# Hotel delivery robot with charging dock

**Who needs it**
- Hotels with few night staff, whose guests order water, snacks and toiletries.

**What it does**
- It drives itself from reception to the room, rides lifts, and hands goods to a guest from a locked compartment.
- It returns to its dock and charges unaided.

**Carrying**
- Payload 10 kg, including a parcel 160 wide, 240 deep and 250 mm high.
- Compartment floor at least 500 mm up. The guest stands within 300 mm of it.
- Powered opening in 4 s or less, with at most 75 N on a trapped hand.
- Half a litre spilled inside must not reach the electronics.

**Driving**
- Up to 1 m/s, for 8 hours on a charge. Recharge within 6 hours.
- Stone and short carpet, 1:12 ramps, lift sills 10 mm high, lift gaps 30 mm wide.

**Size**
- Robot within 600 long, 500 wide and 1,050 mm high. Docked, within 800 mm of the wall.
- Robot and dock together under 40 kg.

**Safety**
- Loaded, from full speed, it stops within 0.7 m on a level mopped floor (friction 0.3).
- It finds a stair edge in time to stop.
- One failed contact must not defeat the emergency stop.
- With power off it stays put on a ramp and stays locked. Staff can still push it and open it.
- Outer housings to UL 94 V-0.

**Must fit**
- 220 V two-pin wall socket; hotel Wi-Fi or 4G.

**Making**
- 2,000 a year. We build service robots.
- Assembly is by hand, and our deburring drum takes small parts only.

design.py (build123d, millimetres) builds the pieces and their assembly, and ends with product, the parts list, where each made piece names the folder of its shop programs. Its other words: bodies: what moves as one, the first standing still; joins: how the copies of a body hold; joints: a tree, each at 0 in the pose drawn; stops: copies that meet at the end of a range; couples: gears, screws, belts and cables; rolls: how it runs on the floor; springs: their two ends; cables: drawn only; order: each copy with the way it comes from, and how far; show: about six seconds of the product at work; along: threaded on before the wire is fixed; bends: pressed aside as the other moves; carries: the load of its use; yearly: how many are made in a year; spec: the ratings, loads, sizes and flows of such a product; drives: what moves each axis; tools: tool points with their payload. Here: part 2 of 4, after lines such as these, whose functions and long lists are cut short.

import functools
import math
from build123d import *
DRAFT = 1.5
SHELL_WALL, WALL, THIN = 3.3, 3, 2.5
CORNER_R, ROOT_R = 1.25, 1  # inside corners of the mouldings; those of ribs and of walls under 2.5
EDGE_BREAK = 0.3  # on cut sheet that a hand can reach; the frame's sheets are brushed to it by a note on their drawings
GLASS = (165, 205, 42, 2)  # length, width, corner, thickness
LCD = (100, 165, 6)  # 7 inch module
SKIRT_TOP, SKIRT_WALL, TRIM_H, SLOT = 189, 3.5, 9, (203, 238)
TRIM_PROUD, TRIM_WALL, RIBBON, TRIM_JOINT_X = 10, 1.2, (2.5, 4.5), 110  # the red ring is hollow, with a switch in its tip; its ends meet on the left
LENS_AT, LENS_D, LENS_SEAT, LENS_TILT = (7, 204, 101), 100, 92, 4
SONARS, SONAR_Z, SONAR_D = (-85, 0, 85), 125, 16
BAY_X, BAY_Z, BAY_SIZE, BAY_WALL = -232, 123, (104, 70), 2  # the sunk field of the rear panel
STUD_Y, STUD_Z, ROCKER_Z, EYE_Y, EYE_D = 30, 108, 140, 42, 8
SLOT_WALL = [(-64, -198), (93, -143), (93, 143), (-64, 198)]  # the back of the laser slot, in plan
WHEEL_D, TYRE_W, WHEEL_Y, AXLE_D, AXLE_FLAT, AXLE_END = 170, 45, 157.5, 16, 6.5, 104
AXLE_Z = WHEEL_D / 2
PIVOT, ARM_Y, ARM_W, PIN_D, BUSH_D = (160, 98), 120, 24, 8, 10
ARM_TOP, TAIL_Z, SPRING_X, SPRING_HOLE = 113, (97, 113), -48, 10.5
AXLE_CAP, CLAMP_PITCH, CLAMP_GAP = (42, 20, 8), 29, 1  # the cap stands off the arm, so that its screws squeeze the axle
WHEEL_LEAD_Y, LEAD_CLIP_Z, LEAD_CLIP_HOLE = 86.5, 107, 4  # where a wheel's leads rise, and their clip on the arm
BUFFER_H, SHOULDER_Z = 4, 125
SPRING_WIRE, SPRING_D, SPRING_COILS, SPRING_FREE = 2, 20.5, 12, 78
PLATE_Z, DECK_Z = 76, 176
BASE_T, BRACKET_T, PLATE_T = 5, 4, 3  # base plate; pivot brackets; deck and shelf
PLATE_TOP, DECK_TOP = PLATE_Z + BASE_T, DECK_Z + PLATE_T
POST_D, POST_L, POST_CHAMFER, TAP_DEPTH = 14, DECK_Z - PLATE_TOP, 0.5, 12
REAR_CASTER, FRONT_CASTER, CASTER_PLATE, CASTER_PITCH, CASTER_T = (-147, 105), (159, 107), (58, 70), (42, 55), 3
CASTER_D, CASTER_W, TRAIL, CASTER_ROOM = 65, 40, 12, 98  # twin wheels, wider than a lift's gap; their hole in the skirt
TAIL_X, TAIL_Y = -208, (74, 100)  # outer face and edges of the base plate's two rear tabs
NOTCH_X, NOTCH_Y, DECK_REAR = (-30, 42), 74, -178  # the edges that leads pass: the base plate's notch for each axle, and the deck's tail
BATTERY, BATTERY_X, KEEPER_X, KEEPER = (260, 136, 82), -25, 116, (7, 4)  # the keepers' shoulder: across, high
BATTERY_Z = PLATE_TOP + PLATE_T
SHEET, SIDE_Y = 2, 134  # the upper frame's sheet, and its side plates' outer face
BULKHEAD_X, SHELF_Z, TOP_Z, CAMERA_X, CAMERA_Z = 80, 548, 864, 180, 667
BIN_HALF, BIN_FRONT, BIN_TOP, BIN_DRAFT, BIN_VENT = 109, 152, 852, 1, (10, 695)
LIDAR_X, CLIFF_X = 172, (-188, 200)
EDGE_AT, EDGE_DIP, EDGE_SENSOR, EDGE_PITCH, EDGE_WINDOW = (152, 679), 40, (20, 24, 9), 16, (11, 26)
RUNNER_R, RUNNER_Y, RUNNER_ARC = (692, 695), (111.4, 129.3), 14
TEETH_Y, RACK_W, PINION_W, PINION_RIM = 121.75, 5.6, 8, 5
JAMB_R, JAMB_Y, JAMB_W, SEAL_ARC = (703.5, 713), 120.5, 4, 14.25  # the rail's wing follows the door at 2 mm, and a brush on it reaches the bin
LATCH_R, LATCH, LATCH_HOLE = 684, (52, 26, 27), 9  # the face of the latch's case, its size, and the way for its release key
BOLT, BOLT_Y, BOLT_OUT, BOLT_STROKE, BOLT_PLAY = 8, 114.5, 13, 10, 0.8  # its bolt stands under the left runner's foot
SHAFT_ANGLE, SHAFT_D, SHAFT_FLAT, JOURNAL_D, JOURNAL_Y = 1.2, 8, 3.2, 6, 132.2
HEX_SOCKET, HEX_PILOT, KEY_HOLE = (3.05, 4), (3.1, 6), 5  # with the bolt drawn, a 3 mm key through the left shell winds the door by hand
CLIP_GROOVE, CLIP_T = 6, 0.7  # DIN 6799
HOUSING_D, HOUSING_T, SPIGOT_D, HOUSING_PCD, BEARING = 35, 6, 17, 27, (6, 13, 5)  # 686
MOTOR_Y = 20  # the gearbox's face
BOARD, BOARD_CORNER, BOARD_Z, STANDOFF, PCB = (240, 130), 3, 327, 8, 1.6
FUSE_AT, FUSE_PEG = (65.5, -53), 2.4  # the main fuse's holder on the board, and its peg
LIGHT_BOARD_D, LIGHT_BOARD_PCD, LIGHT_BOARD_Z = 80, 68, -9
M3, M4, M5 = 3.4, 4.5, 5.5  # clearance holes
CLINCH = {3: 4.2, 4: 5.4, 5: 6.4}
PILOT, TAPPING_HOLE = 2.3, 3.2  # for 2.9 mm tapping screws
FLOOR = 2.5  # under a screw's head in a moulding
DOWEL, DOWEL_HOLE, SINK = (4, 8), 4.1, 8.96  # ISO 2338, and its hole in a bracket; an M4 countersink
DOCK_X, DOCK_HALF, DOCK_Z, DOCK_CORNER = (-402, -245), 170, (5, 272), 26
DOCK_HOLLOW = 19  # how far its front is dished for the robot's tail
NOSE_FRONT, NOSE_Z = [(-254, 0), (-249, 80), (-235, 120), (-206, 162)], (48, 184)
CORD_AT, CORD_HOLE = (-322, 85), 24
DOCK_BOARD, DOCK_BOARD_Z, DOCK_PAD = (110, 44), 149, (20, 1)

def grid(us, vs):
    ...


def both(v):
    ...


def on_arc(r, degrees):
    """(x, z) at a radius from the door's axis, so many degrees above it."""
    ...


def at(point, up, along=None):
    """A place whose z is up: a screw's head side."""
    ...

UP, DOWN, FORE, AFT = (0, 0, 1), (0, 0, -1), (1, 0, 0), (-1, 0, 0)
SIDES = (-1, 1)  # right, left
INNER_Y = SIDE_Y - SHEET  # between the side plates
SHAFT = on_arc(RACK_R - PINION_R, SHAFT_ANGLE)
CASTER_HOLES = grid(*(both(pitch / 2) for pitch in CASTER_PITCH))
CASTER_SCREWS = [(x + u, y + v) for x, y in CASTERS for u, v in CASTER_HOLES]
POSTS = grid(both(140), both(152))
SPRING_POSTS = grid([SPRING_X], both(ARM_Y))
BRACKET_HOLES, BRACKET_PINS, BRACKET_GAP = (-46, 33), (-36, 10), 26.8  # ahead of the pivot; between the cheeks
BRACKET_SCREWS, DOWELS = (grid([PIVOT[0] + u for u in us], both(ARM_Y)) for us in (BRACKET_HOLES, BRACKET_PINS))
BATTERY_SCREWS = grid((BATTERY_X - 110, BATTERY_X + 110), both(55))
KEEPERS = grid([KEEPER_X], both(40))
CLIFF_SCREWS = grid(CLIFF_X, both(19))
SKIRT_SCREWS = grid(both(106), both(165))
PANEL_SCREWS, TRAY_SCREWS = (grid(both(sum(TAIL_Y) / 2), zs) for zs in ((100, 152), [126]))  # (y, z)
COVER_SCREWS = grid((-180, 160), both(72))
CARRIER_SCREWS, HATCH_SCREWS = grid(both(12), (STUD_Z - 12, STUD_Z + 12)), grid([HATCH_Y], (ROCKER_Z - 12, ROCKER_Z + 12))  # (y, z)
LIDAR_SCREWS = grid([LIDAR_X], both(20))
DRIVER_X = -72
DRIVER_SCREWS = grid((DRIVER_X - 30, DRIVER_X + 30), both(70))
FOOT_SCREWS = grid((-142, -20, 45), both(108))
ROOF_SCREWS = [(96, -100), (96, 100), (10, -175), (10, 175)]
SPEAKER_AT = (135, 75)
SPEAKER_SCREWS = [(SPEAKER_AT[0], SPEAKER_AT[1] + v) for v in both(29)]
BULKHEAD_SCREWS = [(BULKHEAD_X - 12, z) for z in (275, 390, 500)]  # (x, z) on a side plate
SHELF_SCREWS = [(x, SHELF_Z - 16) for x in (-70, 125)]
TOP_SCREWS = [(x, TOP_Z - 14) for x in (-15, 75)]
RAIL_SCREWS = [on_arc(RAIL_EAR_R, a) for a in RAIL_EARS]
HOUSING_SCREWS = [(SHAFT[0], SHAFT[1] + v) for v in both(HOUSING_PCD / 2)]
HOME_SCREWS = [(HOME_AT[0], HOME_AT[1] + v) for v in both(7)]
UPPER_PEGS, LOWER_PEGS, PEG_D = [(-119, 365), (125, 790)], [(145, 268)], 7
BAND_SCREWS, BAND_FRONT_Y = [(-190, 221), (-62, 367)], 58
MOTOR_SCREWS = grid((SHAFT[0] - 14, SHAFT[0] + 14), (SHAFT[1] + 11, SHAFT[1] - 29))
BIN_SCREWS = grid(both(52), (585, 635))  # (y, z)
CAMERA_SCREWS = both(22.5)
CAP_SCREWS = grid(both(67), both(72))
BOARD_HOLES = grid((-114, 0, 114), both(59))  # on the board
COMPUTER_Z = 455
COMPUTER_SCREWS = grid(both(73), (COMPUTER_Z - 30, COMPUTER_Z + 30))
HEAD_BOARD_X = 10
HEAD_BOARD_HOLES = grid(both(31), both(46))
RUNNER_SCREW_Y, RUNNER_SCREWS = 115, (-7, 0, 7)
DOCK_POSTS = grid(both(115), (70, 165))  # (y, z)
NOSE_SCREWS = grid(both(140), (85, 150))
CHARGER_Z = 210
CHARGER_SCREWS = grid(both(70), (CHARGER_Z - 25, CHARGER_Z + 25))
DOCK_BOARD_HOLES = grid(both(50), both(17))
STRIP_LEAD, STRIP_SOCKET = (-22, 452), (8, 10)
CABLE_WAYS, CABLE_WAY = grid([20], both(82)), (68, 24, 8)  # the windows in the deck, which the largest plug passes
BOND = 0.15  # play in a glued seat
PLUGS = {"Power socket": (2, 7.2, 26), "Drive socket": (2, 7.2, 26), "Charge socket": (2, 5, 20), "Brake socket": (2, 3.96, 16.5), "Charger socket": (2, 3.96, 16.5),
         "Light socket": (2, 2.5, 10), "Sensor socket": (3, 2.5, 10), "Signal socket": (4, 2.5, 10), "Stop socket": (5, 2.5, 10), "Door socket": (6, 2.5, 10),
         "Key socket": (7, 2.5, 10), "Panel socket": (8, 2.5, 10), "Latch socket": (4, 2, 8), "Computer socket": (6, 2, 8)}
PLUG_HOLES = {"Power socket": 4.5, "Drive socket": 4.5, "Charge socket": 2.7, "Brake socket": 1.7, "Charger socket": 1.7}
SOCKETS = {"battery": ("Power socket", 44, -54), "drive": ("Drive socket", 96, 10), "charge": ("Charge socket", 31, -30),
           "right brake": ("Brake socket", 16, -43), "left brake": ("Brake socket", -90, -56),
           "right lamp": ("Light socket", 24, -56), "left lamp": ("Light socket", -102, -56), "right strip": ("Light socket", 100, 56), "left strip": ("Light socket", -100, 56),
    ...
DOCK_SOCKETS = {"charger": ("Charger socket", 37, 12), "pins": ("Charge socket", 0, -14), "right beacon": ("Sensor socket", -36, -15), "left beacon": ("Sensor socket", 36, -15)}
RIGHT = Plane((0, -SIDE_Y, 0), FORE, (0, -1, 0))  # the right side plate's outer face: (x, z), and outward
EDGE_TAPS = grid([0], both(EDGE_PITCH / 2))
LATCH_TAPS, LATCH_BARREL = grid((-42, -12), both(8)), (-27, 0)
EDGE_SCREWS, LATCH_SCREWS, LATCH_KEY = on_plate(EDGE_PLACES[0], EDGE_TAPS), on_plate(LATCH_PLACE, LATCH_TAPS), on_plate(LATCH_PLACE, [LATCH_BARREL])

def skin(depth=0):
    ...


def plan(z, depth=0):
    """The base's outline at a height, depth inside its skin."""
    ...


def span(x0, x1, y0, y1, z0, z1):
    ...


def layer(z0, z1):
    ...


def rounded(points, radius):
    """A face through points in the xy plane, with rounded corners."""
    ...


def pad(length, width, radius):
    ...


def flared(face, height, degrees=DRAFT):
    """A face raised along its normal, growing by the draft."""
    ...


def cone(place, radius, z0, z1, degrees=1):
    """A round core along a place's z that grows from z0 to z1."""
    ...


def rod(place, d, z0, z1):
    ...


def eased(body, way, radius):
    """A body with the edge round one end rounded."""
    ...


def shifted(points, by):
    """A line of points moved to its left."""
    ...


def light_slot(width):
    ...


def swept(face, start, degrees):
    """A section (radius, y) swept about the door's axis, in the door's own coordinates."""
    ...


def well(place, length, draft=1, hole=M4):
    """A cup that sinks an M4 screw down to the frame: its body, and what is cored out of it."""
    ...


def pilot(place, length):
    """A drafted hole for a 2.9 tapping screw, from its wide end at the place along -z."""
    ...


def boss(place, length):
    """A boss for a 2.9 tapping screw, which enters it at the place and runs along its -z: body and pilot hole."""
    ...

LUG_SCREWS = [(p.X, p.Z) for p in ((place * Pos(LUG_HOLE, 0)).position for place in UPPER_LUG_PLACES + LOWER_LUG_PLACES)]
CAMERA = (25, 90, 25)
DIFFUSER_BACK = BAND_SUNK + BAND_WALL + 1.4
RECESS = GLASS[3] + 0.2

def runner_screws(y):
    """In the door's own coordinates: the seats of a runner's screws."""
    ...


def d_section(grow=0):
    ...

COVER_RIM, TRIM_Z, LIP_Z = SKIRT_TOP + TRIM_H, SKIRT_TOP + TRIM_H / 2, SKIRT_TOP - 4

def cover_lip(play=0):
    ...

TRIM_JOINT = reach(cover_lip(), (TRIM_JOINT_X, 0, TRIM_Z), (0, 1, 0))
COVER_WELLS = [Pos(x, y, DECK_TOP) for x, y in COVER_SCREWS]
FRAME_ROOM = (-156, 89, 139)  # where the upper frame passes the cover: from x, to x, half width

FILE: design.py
def make_base_cover():
    """The floor and back wall of the laser slot; its lip backs the bumper and centres the skirt."""
    top, lip, rear, front, half = SLOT[0], LIP_Z, *FRAME_ROOM
    wells = [well(p, top - DECK_TOP - 1) for p in COVER_WELLS]
    wall = [Wire.make_polygon([(x, y, z) for x, y in shifted(SLOT_WALL, t) + shifted(SLOT_WALL, -t)[::-1]]) for z, t in ((top - 1, 1.3), (SLOT[1], 0.8))]
    bosses = [boss(Pos(x, y, SLOT[1]), SLOT[1] - top + 1) for x, y in ROOF_SCREWS]
    room = Solid.make_loft([plan(lip - 1, 5.3), Pos(Z=top - lip) * plan(lip, 5.75)], True) & layer(0, top - THIN)
    with BuildPart() as cover:
        add(Solid.make_loft([plan(COVER_RIM, 0), plan(top, 1.5)], True))
        add(cover_lip())
        add(eased(room, UP, CORNER_R), mode=Mode.SUBTRACT)
        add(Solid.make_loft(wall, True))
        fillet(cover.edges(Select.NEW), ROOT_R)
        add([body for body, _ in wells + bosses])
        add([core for _, cores in wells for core in cores] + [pilot(Pos(x, y, SLOT[1]), 13) for x, y in ROOF_SCREWS], mode=Mode.SUBTRACT)
        add([cone(at((x, y, SLOT[1]), DOWN), 1.7, 12, 40, 0.6) for x, y in ROOF_SCREWS], mode=Mode.SUBTRACT)
        add(flared(Plane(TRIM_JOINT + Vector(0, 0, 2.5), FORE, DOWN) * pad(5, 14, 0), 12), mode=Mode.SUBTRACT)  # for the bumper's lead
        with BuildSketch(Plane.XY.offset(top + 0.5)):
            with Locations(((rear + front) / 2, 0)):
                RectangleRounded(front - rear, 2 * half, 3)
            with Locations((LIDAR_X, 0)):
                RectangleRounded(53, 53, 4)
        extrude(amount=-4, mode=Mode.SUBTRACT)
    return cover.part


LIGHT_BOARD_HOLES = [(LIGHT_BOARD_PCD / 2 * math.cos(math.radians(a)), LIGHT_BOARD_PCD / 2 * math.sin(math.radians(a))) for a in (0, 120, 240)]


def make_wheel_lens():
    """The lit disc: a rim, a sunk ring and a hub. z = 0 is its seat in the skirt."""
    r, seat = LENS_D / 2, LENS_SEAT / 2
    face = [(0, 3.2), (12, 3.2), (15, 1.6), (18, 1.6), (21, 3.2), (36, 3.2), (39, 2.4), (r - 1, 2.4), (r, 1.4)]
    back = [(r, 0), (seat, 0), (seat - 0.1, -3), (seat - 1.8, -3), (seat - 2, 0.2), (38.5, 0.2), (35.5, 1), (21.5, 1), (18.5, -0.6), (14.5, -0.6), (11.5, 1), (0, 1)]
    with BuildPart() as lens:
        with BuildSketch(Plane.XZ):
            Polygon(*face, *back, align=None)
        revolve(axis=Axis.Z)
        for x, y in LIGHT_BOARD_HOLES:
            add(cone(Pos(x, y), 2.9, LIGHT_BOARD_Z, 1.2, 0.6))
            add(pilot(at((x, y, LIGHT_BOARD_Z), DOWN), 0.8 - LIGHT_BOARD_Z), mode=Mode.SUBTRACT)
    return lens.part


# ---------------------------------------------------------------- dock
DOCK_R = (DOCK_HALF ** 2 + DOCK_HOLLOW ** 2) / 2 / DOCK_HOLLOW
DOCK_WELLS = [at((DOCK_X[0] + POST_L, y, z), FORE) for y, z in DOCK_POSTS]
CORD_PLACE = at((CORD_AT[0], -DOCK_HALF + (CORD_AT[0] - DOCK_X[0]) * math.tan(math.radians(1)), CORD_AT[1]), (math.sin(math.radians(1)), -math.cos(math.radians(1)), 0))
CORD_BORE = at(CORD_PLACE.position, (0, -1, 0))


def dish(depth):
    """The round of the dock's front, about an upright axis."""
    return Solid.make_cylinder(DOCK_R + depth, 400, Plane((DOCK_X[1] - DOCK_HOLLOW + DOCK_R, 0, -50)))


def dock_front(y, depth=0):
    return DOCK_X[1] - DOCK_HOLLOW + DOCK_R - math.sqrt((DOCK_R + depth) ** 2 - y * y)


def dock_body(depth):
    back = Plane.YZ.offset(DOCK_X[0]) * Pos(0, sum(DOCK_Z) / 2) * pad(2 * (DOCK_HALF - depth), DOCK_Z[1] - DOCK_Z[0] - 2 * depth, DOCK_CORNER - depth)
    body = flared(back, 180, -1) - dish(depth)
    return body.fillet(7 - depth, body.faces().sort_by(Axis.X)[-1].edges())


NOSE_SEATS = [at((dock_front(y, WALL) - 1, y, z), AFT) for y, z in NOSE_SCREWS]


def make_dock_housing():
    with BuildPart() as housing:
        add(dock_body(0) - dock_body(WALL))
        add([cone(p, 7.5, 0, 60) & dock_body(1) for p in DOCK_WELLS] + [rod(p, 8, -2.5, 0) for p in NOSE_SEATS])
        add([cone(p, 5.3, FLOOR, 70) for p in DOCK_WELLS] + [rod(p, M5, -1, 5) for p in DOCK_WELLS], mode=Mode.SUBTRACT)
        add([rod(p, TAPPING_HOLE, -8, 1) for p in NOSE_SEATS] + [rod(CORD_BORE, CORD_HOLE, -6, 1)], mode=Mode.SUBTRACT)
        with BuildSketch(Plane.YZ.offset(DOCK_X[1] - 30)):
            with Locations((0, (STUD_Z + ROCKER_Z) / 2)):
                RectangleRounded(2 * EYE_Y + 22, ROCKER_Z - STUD_Z + 26, 8)
        extrude(amount=20, mode=Mode.SUBTRACT)
    return housing.part


def nose_body(depth):
    half = NOSE_FRONT[-1][1]
    back = Plane.YZ.offset(DOCK_X[1] - 25) * Pos(0, sum(NOSE_Z) / 2) * pad(2 * (half - depth), NOSE_Z[1] - NOSE_Z[0] - 2 * depth, 8 - depth)
    front = shifted([(x, -y) for x, y in NOSE_FRONT[:0:-1]] + NOSE_FRONT, depth)
    front = [(front[0][0] + 12, front[0][1] - 12), *front, (front[-1][0] + 12, front[-1][1] + 12)]
    tail = Wire([Edge.make_spline([Vector(p) for p in front]), *Wire.make_polygon([front[-1], (-150, 180), (-150, -180), front[0]], close=False).edges()])
    return flared(back, 90, -DRAFT) - Solid.extrude(Face(tail), (0, 0, 300))


DOCK_PIN_D, NOSE_X = 12, NOSE_FRONT[0][0]
DOCK_PIN_SEAT, DOCK_PIN_PAD = NOSE_X + 1.5, 4.5
DOCK_PIN_SEATS = [at((DOCK_PIN_SEAT, y, STUD_Z), FORE, (0, 1, 0)) for y in both(STUD_Y)]
BEACON_SEATS = [at((DOCK_PIN_SEAT + 0.5, y, ROCKER_Z), FORE, (0, 1, 0)) for y in both(EYE_Y)]


def make_dock_nose():
    """The black cradle that guides the robot's tail on to the pins."""
    bosses = [boss(p, 50) for p in NOSE_SEATS]
    room = nose_body(THIN).solid()
    with BuildPart() as nose:
        add(nose_body(0) - room.fillet(CORNER_R, room.faces().filter_by(GeomType.EXTRUSION).edges()))
        add([(body & nose_body(1)) - (hole & nose_body(THIN + 1)) for body, hole in bosses])
        add([rod(p, 18, -DOCK_PIN_PAD, 0) for p in DOCK_PIN_SEATS] + [rod(p, 13, -DOCK_PIN_PAD, 0) for p in BEACON_SEATS])
        add([rod(p, DOCK_PIN_D + 0.4, -8, 2) for p in DOCK_PIN_SEATS] + [rod(p, EYE_D + BOND, -8, 2) for p in BEACON_SEATS], mode=Mode.SUBTRACT)
        add(dish(0), mode=Mode.INTERSECT)
    return nose.part


# ---------------------------------------------------------------- sheet metal
def bend(start, end, first, second, t):
    """A square bend of inner radius t about the line from start to end, from one direction round to the other."""
    centre, a, b = Vector(start), Vector(first), Vector(second)
    arcs = [Edge.make_three_point_arc(centre + a * r, centre + (a + b).normalized() * r, centre + b * r) for r in (t, 2 * t)]
    return Solid.extrude(Face(Wire(arcs + [Edge.make_line(centre + w * t, centre + w * 2 * t) for w in (a, b)])), Vector(end) - centre)


def holes(*sets):
    """Discs to take out of a sketch: (diameter, places), ..."""
    return [Pos(x, y) * Face(Wire.make_circle(d / 2)) for d, places in sets for x, y in places]


def mirrored(half):
    return half + [(x, -y) for x, y in half[::-1]]


def blank(points, radius, sharp=()):
    """An outline with rounded corners, but for those where a bend begins."""
    face = rounded(points, 0)
    return face.fillet_2d(radius, [v for v in face.vertices() if all(math.dist((v.X, v.Y), p) > 0.01 for p in sharp)])


def flange(u0, u1, root, tip):
    return blank([(u0, root), (u1, root), (u1, tip), (u0, tip)], 4, [(u0, root), (u1, root)])


def cut_edges(part, t):
    """Both edges of each cut through a sheet, but for those of round holes."""
    across = lambda edge: abs(edge.length - t) < 1e-4
    return [e for face in part.faces() if any(map(across, face.edges())) for e in face.edges() if not across(e) and not e.is_closed]


BASE_TAPS = {5: CASTER_SCREWS + BRACKET_SCREWS + KEEPERS, 4: SKIRT_SCREWS, 3: CLIFF_SCREWS}


def make_base_plate():
    """Two horns back the skirt's nose; the battery slides out between the two tabs at its tail."""
    root, (near, far) = TAIL_X + 2 * BASE_T, TAIL_Y
    rear, front = NOTCH_X
    side = [(root, far), (-189, far), (-181, 134), (-140, 172), (-88, 172), (-88, 131), (rear, 131), (rear, NOTCH_Y), (front, NOTCH_Y), (front, 131),
            (88, 131), (88, 172), (150, 172), (196, 134), (212, 100), (212, 60), (230, 60), (230, 22), (212, 22)]
    with BuildPart() as plate:
        with BuildSketch(Plane.XY.offset(PLATE_Z)):
            add(blank(mirrored(side), 4, mirrored(side[:1])))
            add(holes(*BASE_TAPS.items(), (DOWEL[0], DOWELS), (M5, POSTS + SPRING_POSTS), (10, [(CLIFF_X[1], 0)])), mode=Mode.SUBTRACT)
            with Locations(*grid((-105, 45), [0])):
                RectangleRounded(110, 88, 12, mode=Mode.SUBTRACT)
        extrude(amount=BASE_T)
        for y0, y1 in ((-far, -near), (near, far)):
            add(bend((root, y0, PLATE_TOP + BASE_T), (root, y1, PLATE_TOP + BASE_T), DOWN, AFT, BASE_T))
            with BuildSketch(Plane.YZ.offset(TAIL_X)):
                add(flange(y0, y1, PLATE_TOP + BASE_T, 164))
                add(holes((4, PANEL_SCREWS), (5, TRAY_SCREWS)), mode=Mode.SUBTRACT)
            extrude(amount=BASE_T)
    return plate.part


def make_battery_tray():
    """Its forked nose slides under two keepers, and its two ears are screwed to the base plate's tabs."""
    t, half, slot = PLATE_T, BATTERY[1] / 2, KEEPER[0] / 2 + 0.3
    root, nose, fork, (ear_y, ear_z) = TAIL_X + t, KEEPER_X + 12, KEEPERS[1][1], TRAY_SCREWS[1]
    side = [(root, half), (nose, half), (nose, fork + slot + 3), (nose - 8, fork + slot), (KEEPER_X - 6, fork + slot), (KEEPER_X - 6, fork - slot), (nose - 8, fork - slot), (nose, fork - slot - 3)]
    ear = [(half - 18, BATTERY_Z + t), (half, BATTERY_Z + t), (half, ear_z - 14), (ear_y + 10, ear_z - 14), (ear_y + 10, ear_z + 14), (half - 18, ear_z + 14)]
    with BuildPart() as tray:
        with BuildSketch(Plane.XY.offset(PLATE_TOP)):
            add(blank(mirrored(side), 2, mirrored(side[:1])))
            add(holes((M4, BATTERY_SCREWS)), mode=Mode.SUBTRACT)
            with Locations(*grid((BATTERY_X - 62, BATTERY_X + 62), [0])):
                RectangleRounded(100, 84, 12, mode=Mode.SUBTRACT)
        extrude(amount=t)
        add([Pos(x, y, PLATE_TOP) * Solid.make_cone(SINK / 2, M4 / 2, (SINK - M4) / 2) for x, y in BATTERY_SCREWS], mode=Mode.SUBTRACT)
        for s in SIDES:
            corners = [(s * y, z) for y, z in ear]
            add(bend((root, *corners[0]), (root, *corners[1]), DOWN, AFT, t))
            with BuildSketch(Plane.YZ.offset(TAIL_X)):
                add(blank(corners, 4, corners[:2]))
                add(holes((M5, TRAY_SCREWS)), mode=Mode.SUBTRACT)
            extrude(amount=-t)
    return tray.part


def make_pivot_bracket():
    """On the base plate, under the pivot. Two dowels in its long foot set the wheel straight."""
    t, flat, high, x0, x1 = BRACKET_T, BRACKET_GAP / 2 - BRACKET_T, PIVOT[1] - PLATE_TOP, -20, 14
    rear, front = BRACKET_HOLES[0] - 8, BRACKET_HOLES[1] + 8
    with BuildPart() as bracket:
        with BuildSketch():
            add(Pos((rear + front) / 2, 0) * pad(front - rear, 2 * flat, 3))
            add(holes((M5, grid(BRACKET_HOLES, [0])), (DOWEL_HOLE, grid(BRACKET_PINS, [0]))), mode=Mode.SUBTRACT)
        extrude(amount=t)
        for s in SIDES:
            add(bend((x0, s * flat, 2 * t), (x1, s * flat, 2 * t), DOWN, (0, s, 0), t))
            with BuildSketch(Plane.XZ.offset(s * (BRACKET_GAP + t) / 2)):
                add(blank([(x0, 2 * t), (x1, 2 * t), (x1, high + 10), (x0, high + 10)], 6, [(x0, 2 * t), (x1, 2 * t)]))
                add(holes((PIN_D, [(0, high)])), mode=Mode.SUBTRACT)
            extrude(amount=t / 2, both=True)
    return bracket.part


def make_deck():
    side = [(DECK_REAR, 58), (-196, 62), (-196, 84), (-156, 164), (-122, 164), (-92, 133), (92, 133), (122, 164), (152, 164), (205, 70)]
    with BuildPart() as deck:
        with BuildSketch(Plane.XY.offset(DECK_Z)):
            add(rounded(mirrored(side), 6))
            add(holes((M5, POSTS + SPRING_POSTS), (CLINCH[5], FOOT_SCREWS), (CLINCH[4], COVER_SCREWS + DRIVER_SCREWS), (M3, LIDAR_SCREWS)), mode=Mode.SUBTRACT)
            with Locations(*CABLE_WAYS):
                RectangleRounded(*CABLE_WAY, mode=Mode.SUBTRACT)
        extrude(amount=PLATE_T)
    return deck.part


def slot_roof_sheet():
    _, front, half = FRAME_ROOM
    side = [(242, 40), (228, 108), (195, 158), (140, 187), (60, 200), (-58, 200), (-58, 186), (front - 6, half), (front, half)]
    with BuildPart() as roof:
        with BuildSketch(Plane.XY.offset(SLOT[1])):
            add(blank(mirrored(side), 2))
            add(holes((TAPPING_HOLE, ROOF_SCREWS), (CLINCH[3], SPEAKER_SCREWS), (46, [(LIDAR_X, 0)])), mode=Mode.SUBTRACT)
            with Locations(SPEAKER_AT):
                with GridLocations(7, 0, 5, 1):
                    SlotOverall(26, 3.5, rotation=90, mode=Mode.SUBTRACT)
        extrude(amount=SHEET)
    return roof.part


def make_slot_roof():
    with BuildPart() as roof:
        add(slot_roof_sheet())
        chamfer(cut_edges(roof, SHEET), EDGE_BREAK)
    return roof.part


SHELL_SCREWS = LUG_SCREWS + BAND_SCREWS
FRAME_SCREWS = BULKHEAD_SCREWS + SHELF_SCREWS + TOP_SCREWS


def side_plate(*own_holes):
    """As on the right. Its rear edge is an arc that the door's edge passes."""
    root, x0, x1, r = DECK_TOP + 2 * SHEET, -150, 85, RUNNER_R[1] + 5
    low, high = on_arc(r, -22.9), on_arc(r, 26.5)
    corners = [low, (-124, low[1]), (-134, 247), (-201, 247), (-201, 209), (x0, 209), (x0, root), (x1, root), (x1, 246), (165, 246),
               (165, 690), (140, 820), (128, 886), (-58, 886), high]
    face = Face(Wire([Edge.make_three_point_arc(high, on_arc(r, 0), low), *Wire.make_polygon(corners, close=False).edges()]))
    windows = [[(-95, 575), (5, 575), (108, 690), (108, 825), (-40, 825)], [(100, 292), (142, 292), (142, 505), (100, 505)], [(-45, 262), (45, 262), (45, 470), (-45, 325)]]
    with BuildPart() as plate:
        with BuildSketch(RIGHT):
            add(face.fillet_2d(4, [v for v in face.vertices() if v.Y > root + 1]))
            add([rounded(w, 12) for w in windows], mode=Mode.SUBTRACT)
            add(holes((CLINCH[4], SHELL_SCREWS), (M4, FRAME_SCREWS), (TAPPING_HOLE, RAIL_SCREWS), (SPIGOT_D, [SHAFT]), (CLINCH[3], HOUSING_SCREWS),
                      (M3, EDGE_SCREWS), (PEG_D + 0.5, UPPER_PEGS + LOWER_PEGS), *own_holes), mode=Mode.SUBTRACT)
            with Locations(STRIP_LEAD):
                Rectangle(STRIP_SOCKET[0] + 0.2, STRIP_SOCKET[1] + 0.2, mode=Mode.SUBTRACT)
        extrude(amount=-SHEET)
        y = 2 * SHEET - SIDE_Y
        add(bend((x0, y, root), (x1, y, root), (0, -1, 0), DOWN, SHEET))
        with BuildSketch(Plane.XY.offset(DECK_TOP)):
            add(flange(x0, x1, y, y + 32))
            add(holes((M5, FOOT_SCREWS), (11, [(SPRING_X, -ARM_Y)])), mode=Mode.SUBTRACT)
        extrude(amount=SHEET)
    return plate.part


def make_right_side_plate():
    with BuildPart() as plate:
        add(side_plate((M3, HOME_SCREWS)))
    return plate.part


def make_left_side_plate():
    with BuildPart() as plate:
        add(side_plate((M3, LATCH_SCREWS), (LATCH_HOLE, LATCH_KEY)).mirror(Plane.XZ))
    return plate.part


FLAT_Y = INNER_Y - 2 * SHEET  # where a cross member's bends begin


def make_bulkhead():
    z0, z1, root = 255, 518, BULKHEAD_X - SHEET
    with BuildPart() as bulkhead:
        with BuildSketch(Plane.YZ.offset(BULKHEAD_X)):
            add(rounded([(-FLAT_Y, z0), (FLAT_Y, z0), (FLAT_Y, z1), (-FLAT_Y, z1)], 0))
            add(holes((CLINCH[3], [(u, BOARD_Z + v) for u, v in BOARD_HOLES]), (CLINCH[4], COMPUTER_SCREWS)), mode=Mode.SUBTRACT)
            with Locations(*grid(both(47), [BOARD_Z])):
                RectangleRounded(70, 80, 12, mode=Mode.SUBTRACT)
        extrude(amount=SHEET)
        for s in SIDES:
            add(bend((root, s * FLAT_Y, z0), (root, s * FLAT_Y, z1), FORE, (0, s, 0), SHEET))
            with BuildSketch(Plane.XZ.offset(s * (INNER_Y - SHEET / 2))):
                add(blank([(root, z0), (root, z1), (root - 19, z1), (root - 19, z0)], 4, [(root, z0), (root, z1)]))
                add(holes((CLINCH[4], BULKHEAD_SCREWS)), mode=Mode.SUBTRACT)
            extrude(amount=SHEET / 2, both=True)
    return bulkhead.part


def hanging_flanges(x0, x1, top, screws, t):
    """The two flanges by which a level sheet hangs between the side plates."""
    root, flat = top - 2 * t, INNER_Y - 2 * t
    cheek = flange(x0, x1, root, root - 19).cut(*holes((CLINCH[4], screws))).face()
    return [part for s in SIDES for part in (bend((x0, s * flat, root), (x1, s * flat, root), UP, (0, s, 0), t),
                                             Solid.extrude(Plane.XZ.offset(-s * INNER_Y) * cheek, (0, -s * t, 0)))]


def make_shelf():
    """It carries the bin; a tab behind takes the door's motor, one in front the camera."""
    t, x0, x1, rear, half = PLATE_T, -98, 146, SHAFT[0] - 24, 68
    flat, low, tab_y, tab_x, tab_end = INNER_Y - 2 * t, SHELF_Z - 2 * t, MOTOR_Y - t, CAMERA_X - 2 * t, x0 - 8
    corners = [(x0, -flat), (x1, -flat), (x1, -half), (tab_x, -half), (tab_x, half), (x1, half), (x1, flat), (x0, flat),
               (x0, 8), (tab_end, 8), (tab_end, tab_y), (rear, tab_y), (rear, -50), (x0, -75)]
    with BuildPart() as shelf:
        with BuildSketch(Plane.XY.offset(SHELF_Z)):
            add(blank(corners, 3, [c for c in corners if abs(c[1]) == flat or c[0] == tab_x or c[1] == tab_y]))
            add(holes((12, [p for p in FOOT_SCREWS if p[0] > x0])), mode=Mode.SUBTRACT)  # a driver's way to the foot screws
        extrude(amount=-t)
        add(hanging_flanges(x0, x1, SHELF_Z, SHELF_SCREWS, t))
        add(bend((rear, tab_y, low), (tab_end, tab_y, low), UP, (0, 1, 0), t))
        with BuildSketch(Plane.XZ.offset(-MOTOR_Y)):
            add(flange(rear, tab_end, low, SHAFT[1] - 38))
            add(holes((M4, MOTOR_SCREWS), (16, [SHAFT])), mode=Mode.SUBTRACT)
        extrude(amount=-t)
        add(bend((tab_x, -half, SHELF_Z + t), (tab_x, half, SHELF_Z + t), DOWN, FORE, t))
        with BuildSketch(Plane.YZ.offset(CAMERA_X)):
            add(flange(-half, half, SHELF_Z + t, CAMERA_Z + 14))
            add(holes((CLINCH[4], BIN_SCREWS + grid(both(BAND_FRONT_Y), [CAMERA_Z])), (M3, grid(CAMERA_SCREWS, [CAMERA_Z]))), mode=Mode.SUBTRACT)
        extrude(amount=-t)
    return shelf.part


def make_top_plate():
    x0, x1 = -78, 110
    with BuildPart() as plate:
        with BuildSketch(Plane.XY.offset(TOP_Z)):
            corners = mirrored([(x0, 85), (-42, 104), (-42, FLAT_Y), (x1, FLAT_Y)])
            add(blank(corners, 5, [c for c in corners if abs(c[1]) == FLAT_Y]))
            add(holes((CLINCH[4], CAP_SCREWS), (CLINCH[3], [(HEAD_BOARD_X + u, v) for u, v in HEAD_BOARD_HOLES])), mode=Mode.SUBTRACT)
        extrude(amount=-SHEET)
        add(hanging_flanges(-42, x1, TOP_Z, TOP_SCREWS, SHEET))
    return plate.part


def dock_plate_sheet():
    """The dock's back, folded forward as its foot."""
    root, (low, top) = DOCK_X[0] + SHEET, DOCK_Z
    with BuildPart() as plate:
        with BuildSketch(Plane.YZ.offset(DOCK_X[0])):
            add(blank([(-DOCK_HALF, low), (DOCK_HALF, low), (DOCK_HALF, top), (-DOCK_HALF, top)], DOCK_CORNER, grid(both(DOCK_HALF), [low])))
            add(holes((M5, DOCK_POSTS), (M4, CHARGER_SCREWS), (CLINCH[3], [(u, DOCK_BOARD_Z + v) for u, v in DOCK_BOARD_HOLES])), mode=Mode.SUBTRACT)
            with Locations((0, 90)):  # air comes in under the charger
                with GridLocations(14, 0, 11, 1):
                    SlotOverall(70, 4, rotation=90, mode=Mode.SUBTRACT)
            with Locations(*grid(both(119), [220])):  # and leaves beside it
                with GridLocations(14, 0, 4, 1):
                    SlotOverall(70, 4, rotation=90, mode=Mode.SUBTRACT)
        extrude(amount=-SHEET)
        add(bend((root, -DOCK_HALF, low), (root, DOCK_HALF, low), AFT, DOWN, SHEET))
        with BuildSketch(Plane.XY.offset(DOCK_PAD[1])):
            add(blank(mirrored([(root, DOCK_HALF), (DOCK_X[1] - 12, DOCK_HALF)]), 12, grid([root], both(DOCK_HALF))))
        extrude(amount=SHEET)
    return plate.part


def make_dock_plate():
    with BuildPart() as plate:
        add(dock_plate_sheet())
        chamfer(cut_edges(plate, SHEET), EDGE_BREAK)
    return plate.part


# ---------------------------------------------------------------- machined pieces
def turned(*profile):
    """A solid turned about z from (radius, z) points."""
    return Solid.revolve(Face(Wire.make_polygon([(r, 0, z) for r, z in profile])), 360, Axis.Z)


AXLE, LEAD_CLIP = (-PIVOT[0], AXLE_Z - PIVOT[1]), (-PIVOT[0], LEAD_CLIP_Z - PIVOT[1])  # from the pivot
CLAMP_TOP = AXLE_Z - AXLE_FLAT
ARM_FOOT, CLAMP_TAP = CLAMP_TOP + CLAMP_GAP, 13
AXLE_MOUTH = [(AXLE[0] + s * (AXLE_D / 2 + lead_in), AXLE[1] - drop) for s, lead_in, drop in ((1, 1, 11), (1, 0, 0), (-1, 0, 0), (-1, 1, 11))]
ARM_OUTLINE = [(x - PIVOT[0], z - PIVOT[1]) for x, z in
               [(171, 88), (171, ARM_TOP), (-62, TAIL_Z[1]), (-62, TAIL_Z[0]), (-30, TAIL_Z[0]), (-AXLE_CAP[0] / 2, ARM_FOOT), (AXLE_CAP[0] / 2, ARM_FOOT), (40, 93), (132, 93), (146, 88)]]
ARM_CORNERS = (10, 10, 3, 3, 10, 3, 3, 10, 10, 10)


def arm_outline():
    face = rounded(ARM_OUTLINE, 0)
    for corner, radius in zip(ARM_OUTLINE, ARM_CORNERS):
        face = face.fillet_2d(radius, [face.vertices().sort_by_distance(corner)[0]])
    return face


def make_swing_arm():
    """About its pivot: x forward, y up. The axle's seat is open below, so that a wheel comes and goes with its plugs on."""
    foot = ARM_FOOT - PIVOT[1]
    with BuildPart() as arm:
        with BuildSketch():
            add(arm_outline())
            add(holes((BUSH_D, [(0, 0)]), (AXLE_D, [AXLE]), (LEAD_CLIP_HOLE, [LEAD_CLIP])), mode=Mode.SUBTRACT)
            add(rounded(AXLE_MOUTH, 0), mode=Mode.SUBTRACT)
        extrude(amount=ARM_W / 2, both=True)
        chamfer([e for e in arm.edges().filter_by(GeomType.CIRCLE) if e.is_closed], 0.4)
        add([cone(at((*AXLE, s * ARM_W / 2), (0, 0, s)), AXLE_D / 2 - 0.1, -0.5, 0, 45) for s in SIDES], mode=Mode.SUBTRACT)
        add(rod(at((SPRING_X - PIVOT[0], 0, 0), (0, 1, 0)), SPRING_HOLE, -5, 20), mode=Mode.SUBTRACT)
        add([rod(at((AXLE[0] + x, foot, 0), (0, 1, 0)), 5, -1, CLAMP_TAP) for x in both(CLAMP_PITCH / 2)], mode=Mode.SUBTRACT)
    return arm.part


def make_axle_cap():
    """It lies in the axle's flat, and takes the motor's torque and thrust."""
    with BuildPart() as cap:
        with BuildSketch():
            Rectangle(*AXLE_CAP[:2])
            with GridLocations(CLAMP_PITCH, 0, 2, 1):
                Circle(M5 / 2, mode=Mode.SUBTRACT)
        extrude(amount=AXLE_CAP[2])
    return cap.part

def make_post():
    r, c = POST_D / 2, POST_CHAMFER
    with BuildPart() as post:
        add(turned((0, 0), (r - c, 0), (r, c), (r, POST_L - c), (r - c, POST_L), (0, POST_L)))
        add([rod(Pos(), 5, 0, TAP_DEPTH), rod(Pos(), 5, POST_L - TAP_DEPTH, POST_L)], mode=Mode.SUBTRACT)
    return post.part


SPRING_POST_D = (8, 15)


def make_spring_post():
    """The arm's tail rides on its thin end, the spring on its thick one."""
    (small, large), step, c = (d / 2 for d in SPRING_POST_D), SHOULDER_Z - PLATE_TOP, POST_CHAMFER
    with BuildPart() as post:
        add(turned((0, 0), (small - c, 0), (small, c), (small, step), (large - c, step), (large, step + c), (large, POST_L - c), (large - c, POST_L), (0, POST_L)))
        add([rod(Pos(), 5, 0, TAP_DEPTH), rod(Pos(), 5, POST_L - TAP_DEPTH, POST_L)], mode=Mode.SUBTRACT)
    return post.part


PIN_GRIP, PIN_HEAD, PIN_TIP, PIN_PLAY = BRACKET_GAP + 2 * BRACKET_T + 0.7, (12, 2), 2.5, 0.04


def make_pivot_pin():
    """From under its head."""
    r, groove, end = (PIN_D - PIN_PLAY) / 2, PIN_GRIP + CLIP_T + 0.05, PIN_GRIP + PIN_TIP
    with BuildPart() as pin:
        add(turned((0, -PIN_HEAD[1]), (PIN_HEAD[0] / 2, -PIN_HEAD[1]), (PIN_HEAD[0] / 2, 0), (r, 0), (r, PIN_GRIP), (CLIP_GROOVE / 2, PIN_GRIP),
                   (CLIP_GROOVE / 2, groove), (r, groove), (r, end - 0.5), (r - 0.5, end), (0, end)))
    return pin.part


SHAFT_CLIPS = [TEETH_Y - PINION_W / 2 - CLIP_T - 0.1, TEETH_Y + PINION_W / 2 + 0.05]  # where the grooves begin, from the middle
SHAFT_END, JOURNAL_FIT = JOURNAL_Y + BEARING[2], 0.006  # k5


def make_door_shaft():
    r, journal = SHAFT_D / 2, (JOURNAL_D + JOURNAL_FIT) / 2
    grooves = [p for z in SHAFT_CLIPS for p in ((r, z), (CLIP_GROOVE / 2, z), (CLIP_GROOVE / 2, z + CLIP_T + 0.05), (r, z + CLIP_T + 0.05))]
    half = [*grooves, (r, JOURNAL_Y - 0.3), (r - 0.3, JOURNAL_Y), (journal, JOURNAL_Y), (journal, SHAFT_END - 0.4), (journal - 0.4, SHAFT_END), (0, SHAFT_END)]
    with BuildPart() as shaft:
        add(turned(*mirrored(half)))
        add(span(SHAFT_FLAT, 10, -10, 10, -SHAFT_END, SHAFT_END), mode=Mode.SUBTRACT)
        add([rod(Pos(Z=SHAFT_END), HEX_PILOT[0], -HEX_PILOT[1], 1), hexagon(HEX_SOCKET[0], SHAFT_END - HEX_SOCKET[1], SHAFT_END + 1)], mode=Mode.SUBTRACT)
    return shaft.part


HOUSING_IN, HOUSING_BORE, HOUSING_SEAT, SPIGOT_PLAY = JOURNAL_Y - SIDE_Y, 11, BEARING[1] + 0.01, 0.2  # H7
SEAT_DEPTH = BEARING[2] + 0.5  # the bearings float by as much as the folded frame's width strays


def make_bearing_housing():
    """z = 0 lies on the side plate."""
    seat, floor, spigot, r = HOUSING_SEAT / 2, HOUSING_IN + SEAT_DEPTH, (SPIGOT_D - SPIGOT_PLAY) / 2, HOUSING_D / 2
    with BuildPart() as housing:
        add(turned((seat + 0.3, HOUSING_IN), (spigot - 0.3, HOUSING_IN), (spigot, HOUSING_IN + 0.3), (spigot, 0), (r, 0), (r, HOUSING_T),
                   (HOUSING_BORE / 2, HOUSING_T), (HOUSING_BORE / 2, floor), (seat, floor), (seat, HOUSING_IN + 0.3)))
        add([rod(Pos(x, 0), M3, 0, HOUSING_T) for x in both(HOUSING_PCD / 2)], mode=Mode.SUBTRACT)
    return housing.part


STUD_HEAD, STUD_STEM, STUD_RELIEF = (20, 3), 13, (3.8, 1.6)


def make_charging_stud():
    r, h, neck, wide = STUD_HEAD[0] / 2, STUD_HEAD[1], STUD_RELIEF[0] / 2, STUD_RELIEF[1]
    with BuildPart() as stud:
        add(turned((0, -STUD_STEM), (2, -STUD_STEM), (2.5, 0.5 - STUD_STEM), (2.5, -wide), (neck, -wide), (neck, 0), (r, 0), (r, h), (0, h)))
    return stud.part


SPRING_FITTED = DECK_Z - TAIL_Z[1]


def make_spring():
    with BuildPart() as spring:
        with BuildSketch():
            Circle(SPRING_D / 2)
            Circle(SPRING_D / 2 - SPRING_WIRE, mode=Mode.SUBTRACT)
        extrude(amount=SPRING_FITTED)
    return spring.part


# ---------------------------------------------------------------- boards
def circuit_board(size, screws, sockets, *pegs):
    pins = [(PLUG_HOLES[kind], [(u + s, v) for s in both(PLUGS[kind][1] / 2)]) for kind, u, v in sockets.values() if kind in PLUG_HOLES]
    with BuildPart() as board:
        with BuildSketch():
            RectangleRounded(*size, BOARD_CORNER)
            add(holes((3.2, screws), *pins, *pegs), mode=Mode.SUBTRACT)
        extrude(amount=PCB)
    return board.part


def make_main_board():
    return circuit_board(BOARD, BOARD_HOLES, SOCKETS, (FUSE_PEG, [FUSE_AT]))


def make_dock_board():
    return circuit_board(DOCK_BOARD, DOCK_BOARD_HOLES, DOCK_SOCKETS)


def make_lamp_board():
    with BuildPart() as board:
        with BuildSketch():
            Circle(LIGHT_BOARD_D / 2)
            add(holes((TAPPING_HOLE, LIGHT_BOARD_HOLES)), mode=Mode.SUBTRACT)
        extrude(amount=PCB)
    return board.part


# ---------------------------------------------------------------- bought units
def block(length, width, z0, z1, radius=2, x=0, y=0):
    return Solid.extrude(Pos(x, y, z0) * pad(length, width, radius), (0, 0, z1 - z0))


def unit(solids, less=()):
    with BuildPart() as part:
        add(solids)
        if less:
            add(list(less), mode=Mode.SUBTRACT)
    return part.part


def drilled(d, places, z0, z1):
    return [rod(Pos(x, y), d, z0, z1) for x, y in places]


def tapped(d, places, z0, z1):
    return [{"male": False, "d": d, "pitch": {3: 0.5, 4: 0.7, 5: 0.8}[d], "from": [x, y, z0], "to": [x, y, z1]} for x, y in places]


AXLE_SEAT = ARM_Y + ARM_W / 2 - WHEEL_Y  # the axle's shoulder, from the wheel's middle
RIM_D = 132


def make_hub_stator():
    """z outward, the axle's flat on -x."""
    end, middle, half = AXLE_END - WHEEL_Y, ARM_Y - WHEEL_Y, AXLE_CAP[1] / 2 + 0.2
    body = turned((3.5, end), (7.5, end), (7.98, end + 0.5), (7.98, AXLE_SEAT), (11, AXLE_SEAT), (11, -21.5), (7.5, -21.5), (7.5, -13),
                  (18, -13), (18, -3), (32, -3), (32, -13), (53, -13), (53, 13), (32, 13), (32, 3), (18, 3), (18, 13), (7.5, 13), (7.5, 19), (0, 19), (0, 0), (3.5, 0))
    return unit([body], [span(-10, -AXLE_FLAT, -8, 8, middle - half, middle + half)])


def make_hub_rotor():
    r = RIM_D / 2
    body = turned((7.55, -21.4), (r, -21.4), (r, 20), (r - 12, 20), (r - 15, 22), (0, 22), (0, 19.5), (7.55, 19.5), (7.55, 13.1), (19, 13.1), (19, 18), (53.6, 17),
                  (53.6, -18), (19, -18), (19, -13.1), (7.55, -13.1))
    return unit([body])


def make_hub_brake():
    """Springs press its lining on the rotor's side wall; its coil, on the stator, lifts it off."""
    return ring(39, 63, 14.9)


def make_tyre():
    with BuildPart() as tyre:
        with BuildSketch():
            Circle(WHEEL_D / 2)
            Circle(RIM_D / 2 - 1.5, mode=Mode.SUBTRACT)  # stretched on to the rim
        extrude(amount=TYRE_W / 2, both=True)
        fillet(tyre.edges().filter_by(GeomType.CIRCLE).group_by(SortBy.RADIUS)[-1], 8)
    return tyre.part


def make_caster_plate():
    """From the base plate's underside."""
    stem = turned((0, -CASTER_T), (17, -CASTER_T), (17, -6), (4, -6), (4, -24), (5.5, -24), (5.5, -26), (0, -26))
    return unit([block(*CASTER_PLATE, -CASTER_T, 0, 5), stem], drilled(M5, CASTER_HOLES, -4, 1))


CASTER_AXLE, CASTER_GAP = at((-TRAIL, 0, CASTER_D / 2 - PLATE_Z), (0, 1, 0), FORE), 16  # between the twin wheels


def make_caster_fork():
    """A web between the two wheels."""
    web = rounded([(10, -8), (-17, -8), (-TRAIL - 11, -44), (-TRAIL - 4, -54), (-TRAIL + 8, -52), (10, -22)], 1)
    body = Solid.extrude(Plane.XZ.offset(CASTER_GAP / 2 - 0.2) * web, (0, CASTER_GAP - 0.4, 0))
    return unit([rod(Pos(), 38, -9, -6.1), body], [rod(Pos(), 8.1, -30, 0), rod(Pos(), 11.4, -60, -23.9), rod(CASTER_AXLE, 8.1, -9, 9)])


def make_caster_wheel():
    with BuildPart() as wheel:
        Cylinder(CASTER_D / 2, CASTER_W)
        fillet(wheel.edges().filter_by(GeomType.CIRCLE), 3)
        Cylinder(CASTER_D, CASTER_GAP, mode=Mode.SUBTRACT)
        Cylinder(4, CASTER_GAP)
    return wheel.part


def make_bush():
    r = PIN_D / 2
    return unit([turned((r, -10), (BUSH_D / 2 - 0.4, -10), (BUSH_D / 2 + 0.01, -9.3), (BUSH_D / 2 + 0.01, 0), (7.5, 0), (7.5, 1), (r, 1))])


def make_buffer():
    return unit([rod(Pos(), SPRING_POST_D[1], 0, BUFFER_H)], [rod(Pos(), SPRING_POST_D[0] - 0.3, -1, 5)])


BATTERY_REAR, BATTERY_PLUG_Y, BATTERY_PLUG_Z, BATTERY_PLUG_L = BATTERY_X - BATTERY[0] / 2, 40, 41, 14
PACK_FUSE, PACK_FUSE_SEAT = (5, 19, 12), at((BATTERY_REAR, -BATTERY_PLUG_Y, BATTERY_PLUG_Z + 24), AFT, UP)  # ATO blade fuse, between the cells and the power plug


def make_battery():
    """With the rear panel off it is unplugged, and drawn out aft on its tray. Its plugs are for power and for its gauge."""
    plugs = [at((BATTERY_REAR, s * BATTERY_PLUG_Y, BATTERY_PLUG_Z), AFT, UP) * block(9, wide, 0, BATTERY_PLUG_L) for s, wide in zip(SIDES, (16, 11))]
    holder, slot = PACK_FUSE_SEAT * block(12, 26, 0, 8), PACK_FUSE_SEAT * block(*(size - 0.1 for size in PACK_FUSE[:2]), 0, 9, 0.95)
    return unit([block(*BATTERY[:2], 0, BATTERY[2], 5, BATTERY_X), *plugs, holder], [*drilled(4, BATTERY_SCREWS, 0, 9), slot])


def make_pack_fuse():
    return unit([block(*PACK_FUSE[:2], 0, PACK_FUSE[2], 1)])


def make_keeper():
    r, high = KEEPER[0] / 2, KEEPER[1]
    return unit([turned((0, -7), (2, -7), (2.5, -6.5), (2.5, 0), (r, 0), (r, high), (5.5, high), (5.5, high + 2), (4, high + 2.7), (0, high + 2.7))], [span(-6, 6, -0.6, 0.6, high + 1.3, high + 3)])


DRIVER_H = 36


def make_wheel_driver():
    fins = [block(44, 3, 26, 31, 0, -24, y) for y in range(-54, 55, 9)]
    plugs = [block(12, 26, 26, DRIVER_H, 1, 30, y) for y in both(46)] + [block(12, 18, 26, DRIVER_H, 1, 12, y) for y in both(20)]
    return unit([block(97, 152, 0, 3, 4), block(97, 124, 3, 26), *fins, *plugs], drilled(M4, [(x - DRIVER_X, y) for x, y in DRIVER_SCREWS], -1, 4))


COMPUTER_H = 42


def make_computer():
    fins = [block(3, 56, 36, COMPUTER_H, 0, x, 20) for x in range(-56, 57, 8)]
    plugs = [block(16, 14, 36, COMPUTER_H, 1, x, -28) for x in (-38, 6)]
    return unit([block(160, 80, 0, 2, 4), block(130, 100, 0, 36, 4), *fins, *plugs], drilled(M4, [(y, z - COMPUTER_Z) for y, z in COMPUTER_SCREWS], -1, 3))


HEAD_BOARD_H = 14


def make_head_board():
    parts = [block(30, 40, PCB, 9, 1, -4, 0), block(18, 16, PCB, HEAD_BOARD_H, 1, 27, -22), block(10, 12, PCB, HEAD_BOARD_H, 1, 31, 22), block(6, 30, PCB, 5, 0, -33, 0)]
    return unit([block(72, 102, 0, PCB, 3), *parts], drilled(3.2, HEAD_BOARD_HOLES, -1, 3))


SCREEN_PLUG = (-30, 0, -RECESS - LCD[2] - 1.5)  # the mouth of the socket on its back


def make_screen():
    """z = 0 is the head's top."""
    top = GLASS[3] - RECESS
    socket = block(6, 30, SCREEN_PLUG[2] - 1.5, -RECESS, 0, SCREEN_PLUG[0] - 3)
    return unit([block(*GLASS[:2], -RECESS, top, GLASS[2]), block(*LCD[:2], -RECESS - LCD[2], -RECESS, 1), socket])


LIDAR_HOLES = [(0, y) for _, y in LIDAR_SCREWS]


def make_scanner():
    return unit([block(50, 50, 0, 34, 4), turned((0, 34), (22, 34), (22, 38), (20, 38), (18.5, 60), (20, 60), (20, 68), (18, 70), (0, 70))], drilled(3, LIDAR_HOLES, 0, 7))


def make_camera():
    """z forward, from its back."""
    depth, width, height = CAMERA
    return unit([block(width, height, 0, depth, 8)], drilled(3, grid(CAMERA_SCREWS, [0]), 0, 6) + drilled(9, grid((-30, -8, 18, 32), [0]), depth - 0.6, depth))


SONAR_L = 22


def make_sonar():
    return unit([turned((0, -SONAR_L), (7, -SONAR_L), (SONAR_D / 2, 2 - SONAR_L), (SONAR_D / 2, 0), (6.5, 0), (6.5, -0.5), (6, -0.5), (6, 0), (0, 0))])


def make_cliff_sensor():
    return unit([block(10, 48, 0, 2, 3), block(13, 29, 0, 13, 1)], drilled(M3, grid([0], both(CLIFF_SCREWS[1][1])), -1, 3) + drilled(8, grid([0], both(7)), 12, 13))


def make_edge_sensor():
    """It looks along x."""
    long, high, thick = EDGE_SENSOR
    return unit([block(long, high, 0, thick, 1)], drilled(3, EDGE_TAPS, 0, 7) + [rod(at((long / 2, 0, thick / 2), FORE), 6, -0.6, 1)])


def girdle(*sections):
    """A disc round the base through (depth inside its skin, height over the bumper's middle)."""
    return Solid.make_loft([Pos(Z=z) * plan(TRIM_Z, depth) for depth, z in sections], True)


def hoop(outer, inner, high):
    return girdle((outer, -high / 2), (outer, high / 2)) - girdle((inner, -high), (inner, high))


def trim_joint():
    return span(TRIM_JOINT_X - 0.25, TRIM_JOINT_X + 0.25, 150, 250, SKIRT_TOP - 1, COVER_RIM + 1)


RIBBON_AT = (TRIM_WALL - TRIM_PROUD, TRIM_WALL - TRIM_PROUD + RIBBON[0])


def make_trim():
    """The red bumper. Its tip trips the switch after 1 mm, and the chamber behind gives 7 more.
    Where scanner or sonars find something near, the robot creeps at 0.05 m/s, from which it stops in 7 mm even if braking begins 0.1 s late."""
    half, tip = TRIM_H / 2 - 0.3, -TRIM_PROUD
    body = girdle((tip + 2, -half), (tip, 2 - half), (tip, half - 2), (tip + 2, half))
    return unit([body], [cover_lip(0.05), hoop(*RIBBON_AT, RIBBON[1]), hoop(RIBBON_AT[1] + 0.8, 1.8, 2 * (half - TRIM_WALL)), trim_joint()])


def make_ribbon_switch():
    return unit([hoop(RIBBON_AT[0] + 0.05, RIBBON_AT[1] - 0.05, RIBBON[1] - 0.1)], [trim_joint()])


def make_infrared_eye():
    return unit([turned((0, -12), (3.5, -12), (EYE_D / 2, -11), (EYE_D / 2, 0), (5, 0), (5, 1), (3, 2), (0, 2))])


HOME_L = 20


def make_home_sensor():
    return unit([block(12, 22, 0, HOME_L, 1)], drilled(3, grid([0], both(7)), 0, 7))


BOLT_Z, BOLT_COLLAR = INNER_Y - BOLT_Y, (-6, -3)


def along_bolt(across, x0, x1):
    return span(x0, x1, -across / 2, across / 2, BOLT_Z - across / 2, BOLT_Z + across / 2)


def make_door_latch():
    """From the side plate, with the bolt along x. A spring throws the bolt; the coil draws it, or a key on the barrel's triangle."""
    long, wide, high = LATCH
    barrel, pin = rod(Pos(LATCH_BARREL), LATCH_HOLE - 1, -SHEET, 0), Solid.extrude(Pos(*LATCH_BARREL, -SHEET) * Face(Wire.make_polygon([Vector(2.5, 0).rotate(Axis.Z, a) for a in (0, 120, 240)])), (0, 0, -4))
    room = [along_bolt(BOLT + 0.2, -34, 1), along_bolt(BOLT + 4, BOLT_COLLAR[0] - BOLT_STROKE, BOLT_COLLAR[1])]
    return unit([block(long, wide, 0, high, 2, -long / 2), barrel, pin], room + drilled(3, LATCH_TAPS, 0, 7))


def make_latch_bolt():
    """Square on top, where the runner bears; bevelled below, so that the door shuts past it."""
    bevel = Solid.extrude(rounded([(BOLT_OUT, -BOLT / 4), (BOLT_OUT, BOLT / 2), (BOLT_OUT - 0.75 * BOLT, BOLT / 2)], 0), (0, 0, LATCH[2]))
    return unit([along_bolt(BOLT, -23, BOLT_OUT), along_bolt(BOLT + 3, *BOLT_COLLAR)], [bevel])


def make_door_seal():
    """In the door's own coordinates. The door's three bosses part its bristles as they pass."""
    middle, back, tip = JAMB_R[1] - JAMB_W / 2, JAMB_Y - 1, BIN_HALF + 1
    foot = [(middle + 0.7, tip), (middle + 0.7, back), (middle + JAMB_W / 2, back), (middle + JAMB_W / 2, JAMB_Y)]
    section = rounded(foot + [(2 * middle - r, y) for r, y in foot[::-1]], 0)
    partings = [span(-middle - 10, 14 - middle, tip - 1, back - 0.5, z - 4, z + 4) for z in (p.position.Z for p in runner_screws(RUNNER_SCREW_Y))]
    return unit([swept(section, -SEAL_ARC, 2 * SEAL_ARC)], partings)


def make_speaker():
    body = turned((21, 0), (24, 0), (24, 5), (14, 13), (14, 22), (0, 22), (0, 8), (8, 8))
    return unit([body] + [block(9, 12, 0, 2, 3, 0, y) for y in both(28)], drilled(M3, grid([0], both(29)), -1, 3))


GEARBOX_HOLES = [(x - SHAFT[0], SHAFT[1] - z) for x, z in MOTOR_SCREWS]
GEARMOTOR_END = (4, 108, -17)


def make_gearmotor():
    """z along the shaft from the gearbox's face; the motor hangs toward +y."""
    x, end, z = GEARMOTOR_END
    can = [rod(at((x, 0, z), (0, 1, 0)), d, y0, y1) for d, y0, y1 in ((31, 37, 95), (27, 95, end))]
    return unit([block(40, 58, -34, 0, 3, 0, 9), *can], drilled(4, GEARBOX_HOLES, -8, 0) + [rod(Pos(), 14.1, -35, 1), rod(Pos(), 26.4, -21.1, -12.9)])


def make_gearmotor_hub():
    """The worm wheel, and the cup springs and nut of its slip clutch."""
    return unit([rod(Pos(), 14, -35, 1), rod(Pos(), 26, -21, -13), rod(Pos(), 22, -38, -35), hexagon(17, -42, -38)], [Solid.extrude(Pos(Z=-43) * d_section(0.02).face(), (0, 0, 45))])


@functools.cache
def make_right_led_strip():
    return unit([skin(DIFFUSER_BACK + 0.1) & light_slot(10)], [skin(DIFFUSER_BACK + 2.1)])


def make_left_led_strip():
    return unit([make_right_led_strip().mirror(Plane.XZ)])


STOP_BACK = -38


def make_stop_button():
    return unit([turned((0, STOP_BACK), (10, STOP_BACK), (10, -14), (11, -14), (11, 0), (15, 0), (15, 7), (9, 7), (9, 13), (18, 14), (18, 20), (13, 24), (0, 25))])


def make_stop_nut():
    return unit([Solid.extrude(Face(Wire.make_polygon([(15 * math.cos(k * math.pi / 4), 15 * math.sin(k * math.pi / 4)) for k in range(8)])), (0, 0, 5))], [rod(Pos(), 22, -1, 6)])


RELEASE_BACK = -32


def make_key_switch():
    return unit([turned((0, RELEASE_BACK), (8.5, RELEASE_BACK), (8.5, -14), (9.5, -14), (9.5, 0), (11, 0), (11, 2), (9.5, 3.5), (0, 3.5))], [span(-0.8, 0.8, -4, 4, -8, 4)])


def make_hatch_socket():
    """With its plug in, on +x, and the plug's latch on top."""
    ears = [(0, z - ROCKER_Z) for _, z in HATCH_SCREWS]
    return unit([block(24, 18, 0, 10, 0, -4), block(12, 16.6, 0.7, 9.3, 0, 14), block(14, 4, 9.3, 12.5, 0, 11), block(8, 32, 0, 2)], drilled(TAPPING_HOLE, ears, -1, 3))


def make_rocker():
    lever = Solid.extrude(Plane.XZ.offset(-5) * rounded([(-8, 2), (8, 2), (8, 2.6), (-8, 5)], 0), (0, -10, 0))
    return unit([block(21, 15, 0, 2, 1), block(19, 12.7, -11, 0, 0), block(8, 5, -17, -11, 0), lever])


@functools.cache
def board_socket(kind):
    """With its plug in."""
    poles, pitch, high = PLUGS[kind]
    if pitch >= 5:
        return unit([block(2 * pitch + 0.8, pitch + 0.6, 0, high, 1.5)])
    long, wide = poles * pitch + 2.4 if pitch < 3 else poles * pitch, 2.3 * pitch
    return unit([block(long, wide, 0, 0.7 * high, 0), block(long - 2, wide - 1.8, 0.7 * high, high, 0)])


STRIP_SOCKET_Z = (-11, 14)


def make_strip_socket():
    """From the side plate's outer face, with the strip's plug in."""
    (wide, high), (back, front) = STRIP_SOCKET, STRIP_SOCKET_Z
    barbs = Solid.extrude(Plane.XZ.offset(-2) * rounded([(-wide / 2 - 0.6, -SHEET), (wide / 2 + 0.6, -SHEET), (wide / 2, -6), (-wide / 2, -6)], 0), (0, -4, 0))
    return unit([block(wide, high, back, 4, 0), block(wide + 4, high + 4, 0, 1.5, 1), block(wide - 1.5, high - 2, 4, front, 0), barbs])


LAMP_PLUG = (8.2, 0, -2.4)  # where its wires leave, from the middle of the board's back


def make_lamp_socket():
    return unit([span(-1.4, LAMP_PLUG[0], -3, 3, 2 * LAMP_PLUG[2], 0)])


CHARGER_HOLES = [(y, z - CHARGER_Z) for y, z in CHARGER_SCREWS]


def make_charger():
    return unit([block(170, 74, 0, 46, 6)], drilled(4, CHARGER_HOLES, 0, 9))


DOCK_PIN_L, DOCK_PIN_TIP = 20, BAY_X - STUD_HEAD[1] - DOCK_PIN_SEAT


def make_dock_pin():
    """From under its collar."""
    r, tip = DOCK_PIN_D / 2, DOCK_PIN_TIP
    return unit([turned((0, -DOCK_PIN_L), (r - 1, -DOCK_PIN_L), (r, 1 - DOCK_PIN_L), (r, 0), (r + 2, 0), (r + 2, 1.5), (4, 1.5), (4, tip - 1.5), (2.5, tip), (0, tip))])


def make_edge_trim():
    length, width, radius = CABLE_WAY
    band = lambda out, z0, z1: block(length + 2 * out, width + 2 * out, z0, z1, radius + out)
    return unit([band(0.8, -1.5, 0), band(0, 0, PLATE_T), band(2, PLATE_T, PLATE_T + 1.5)], [band(-1.5, -2, 6)])
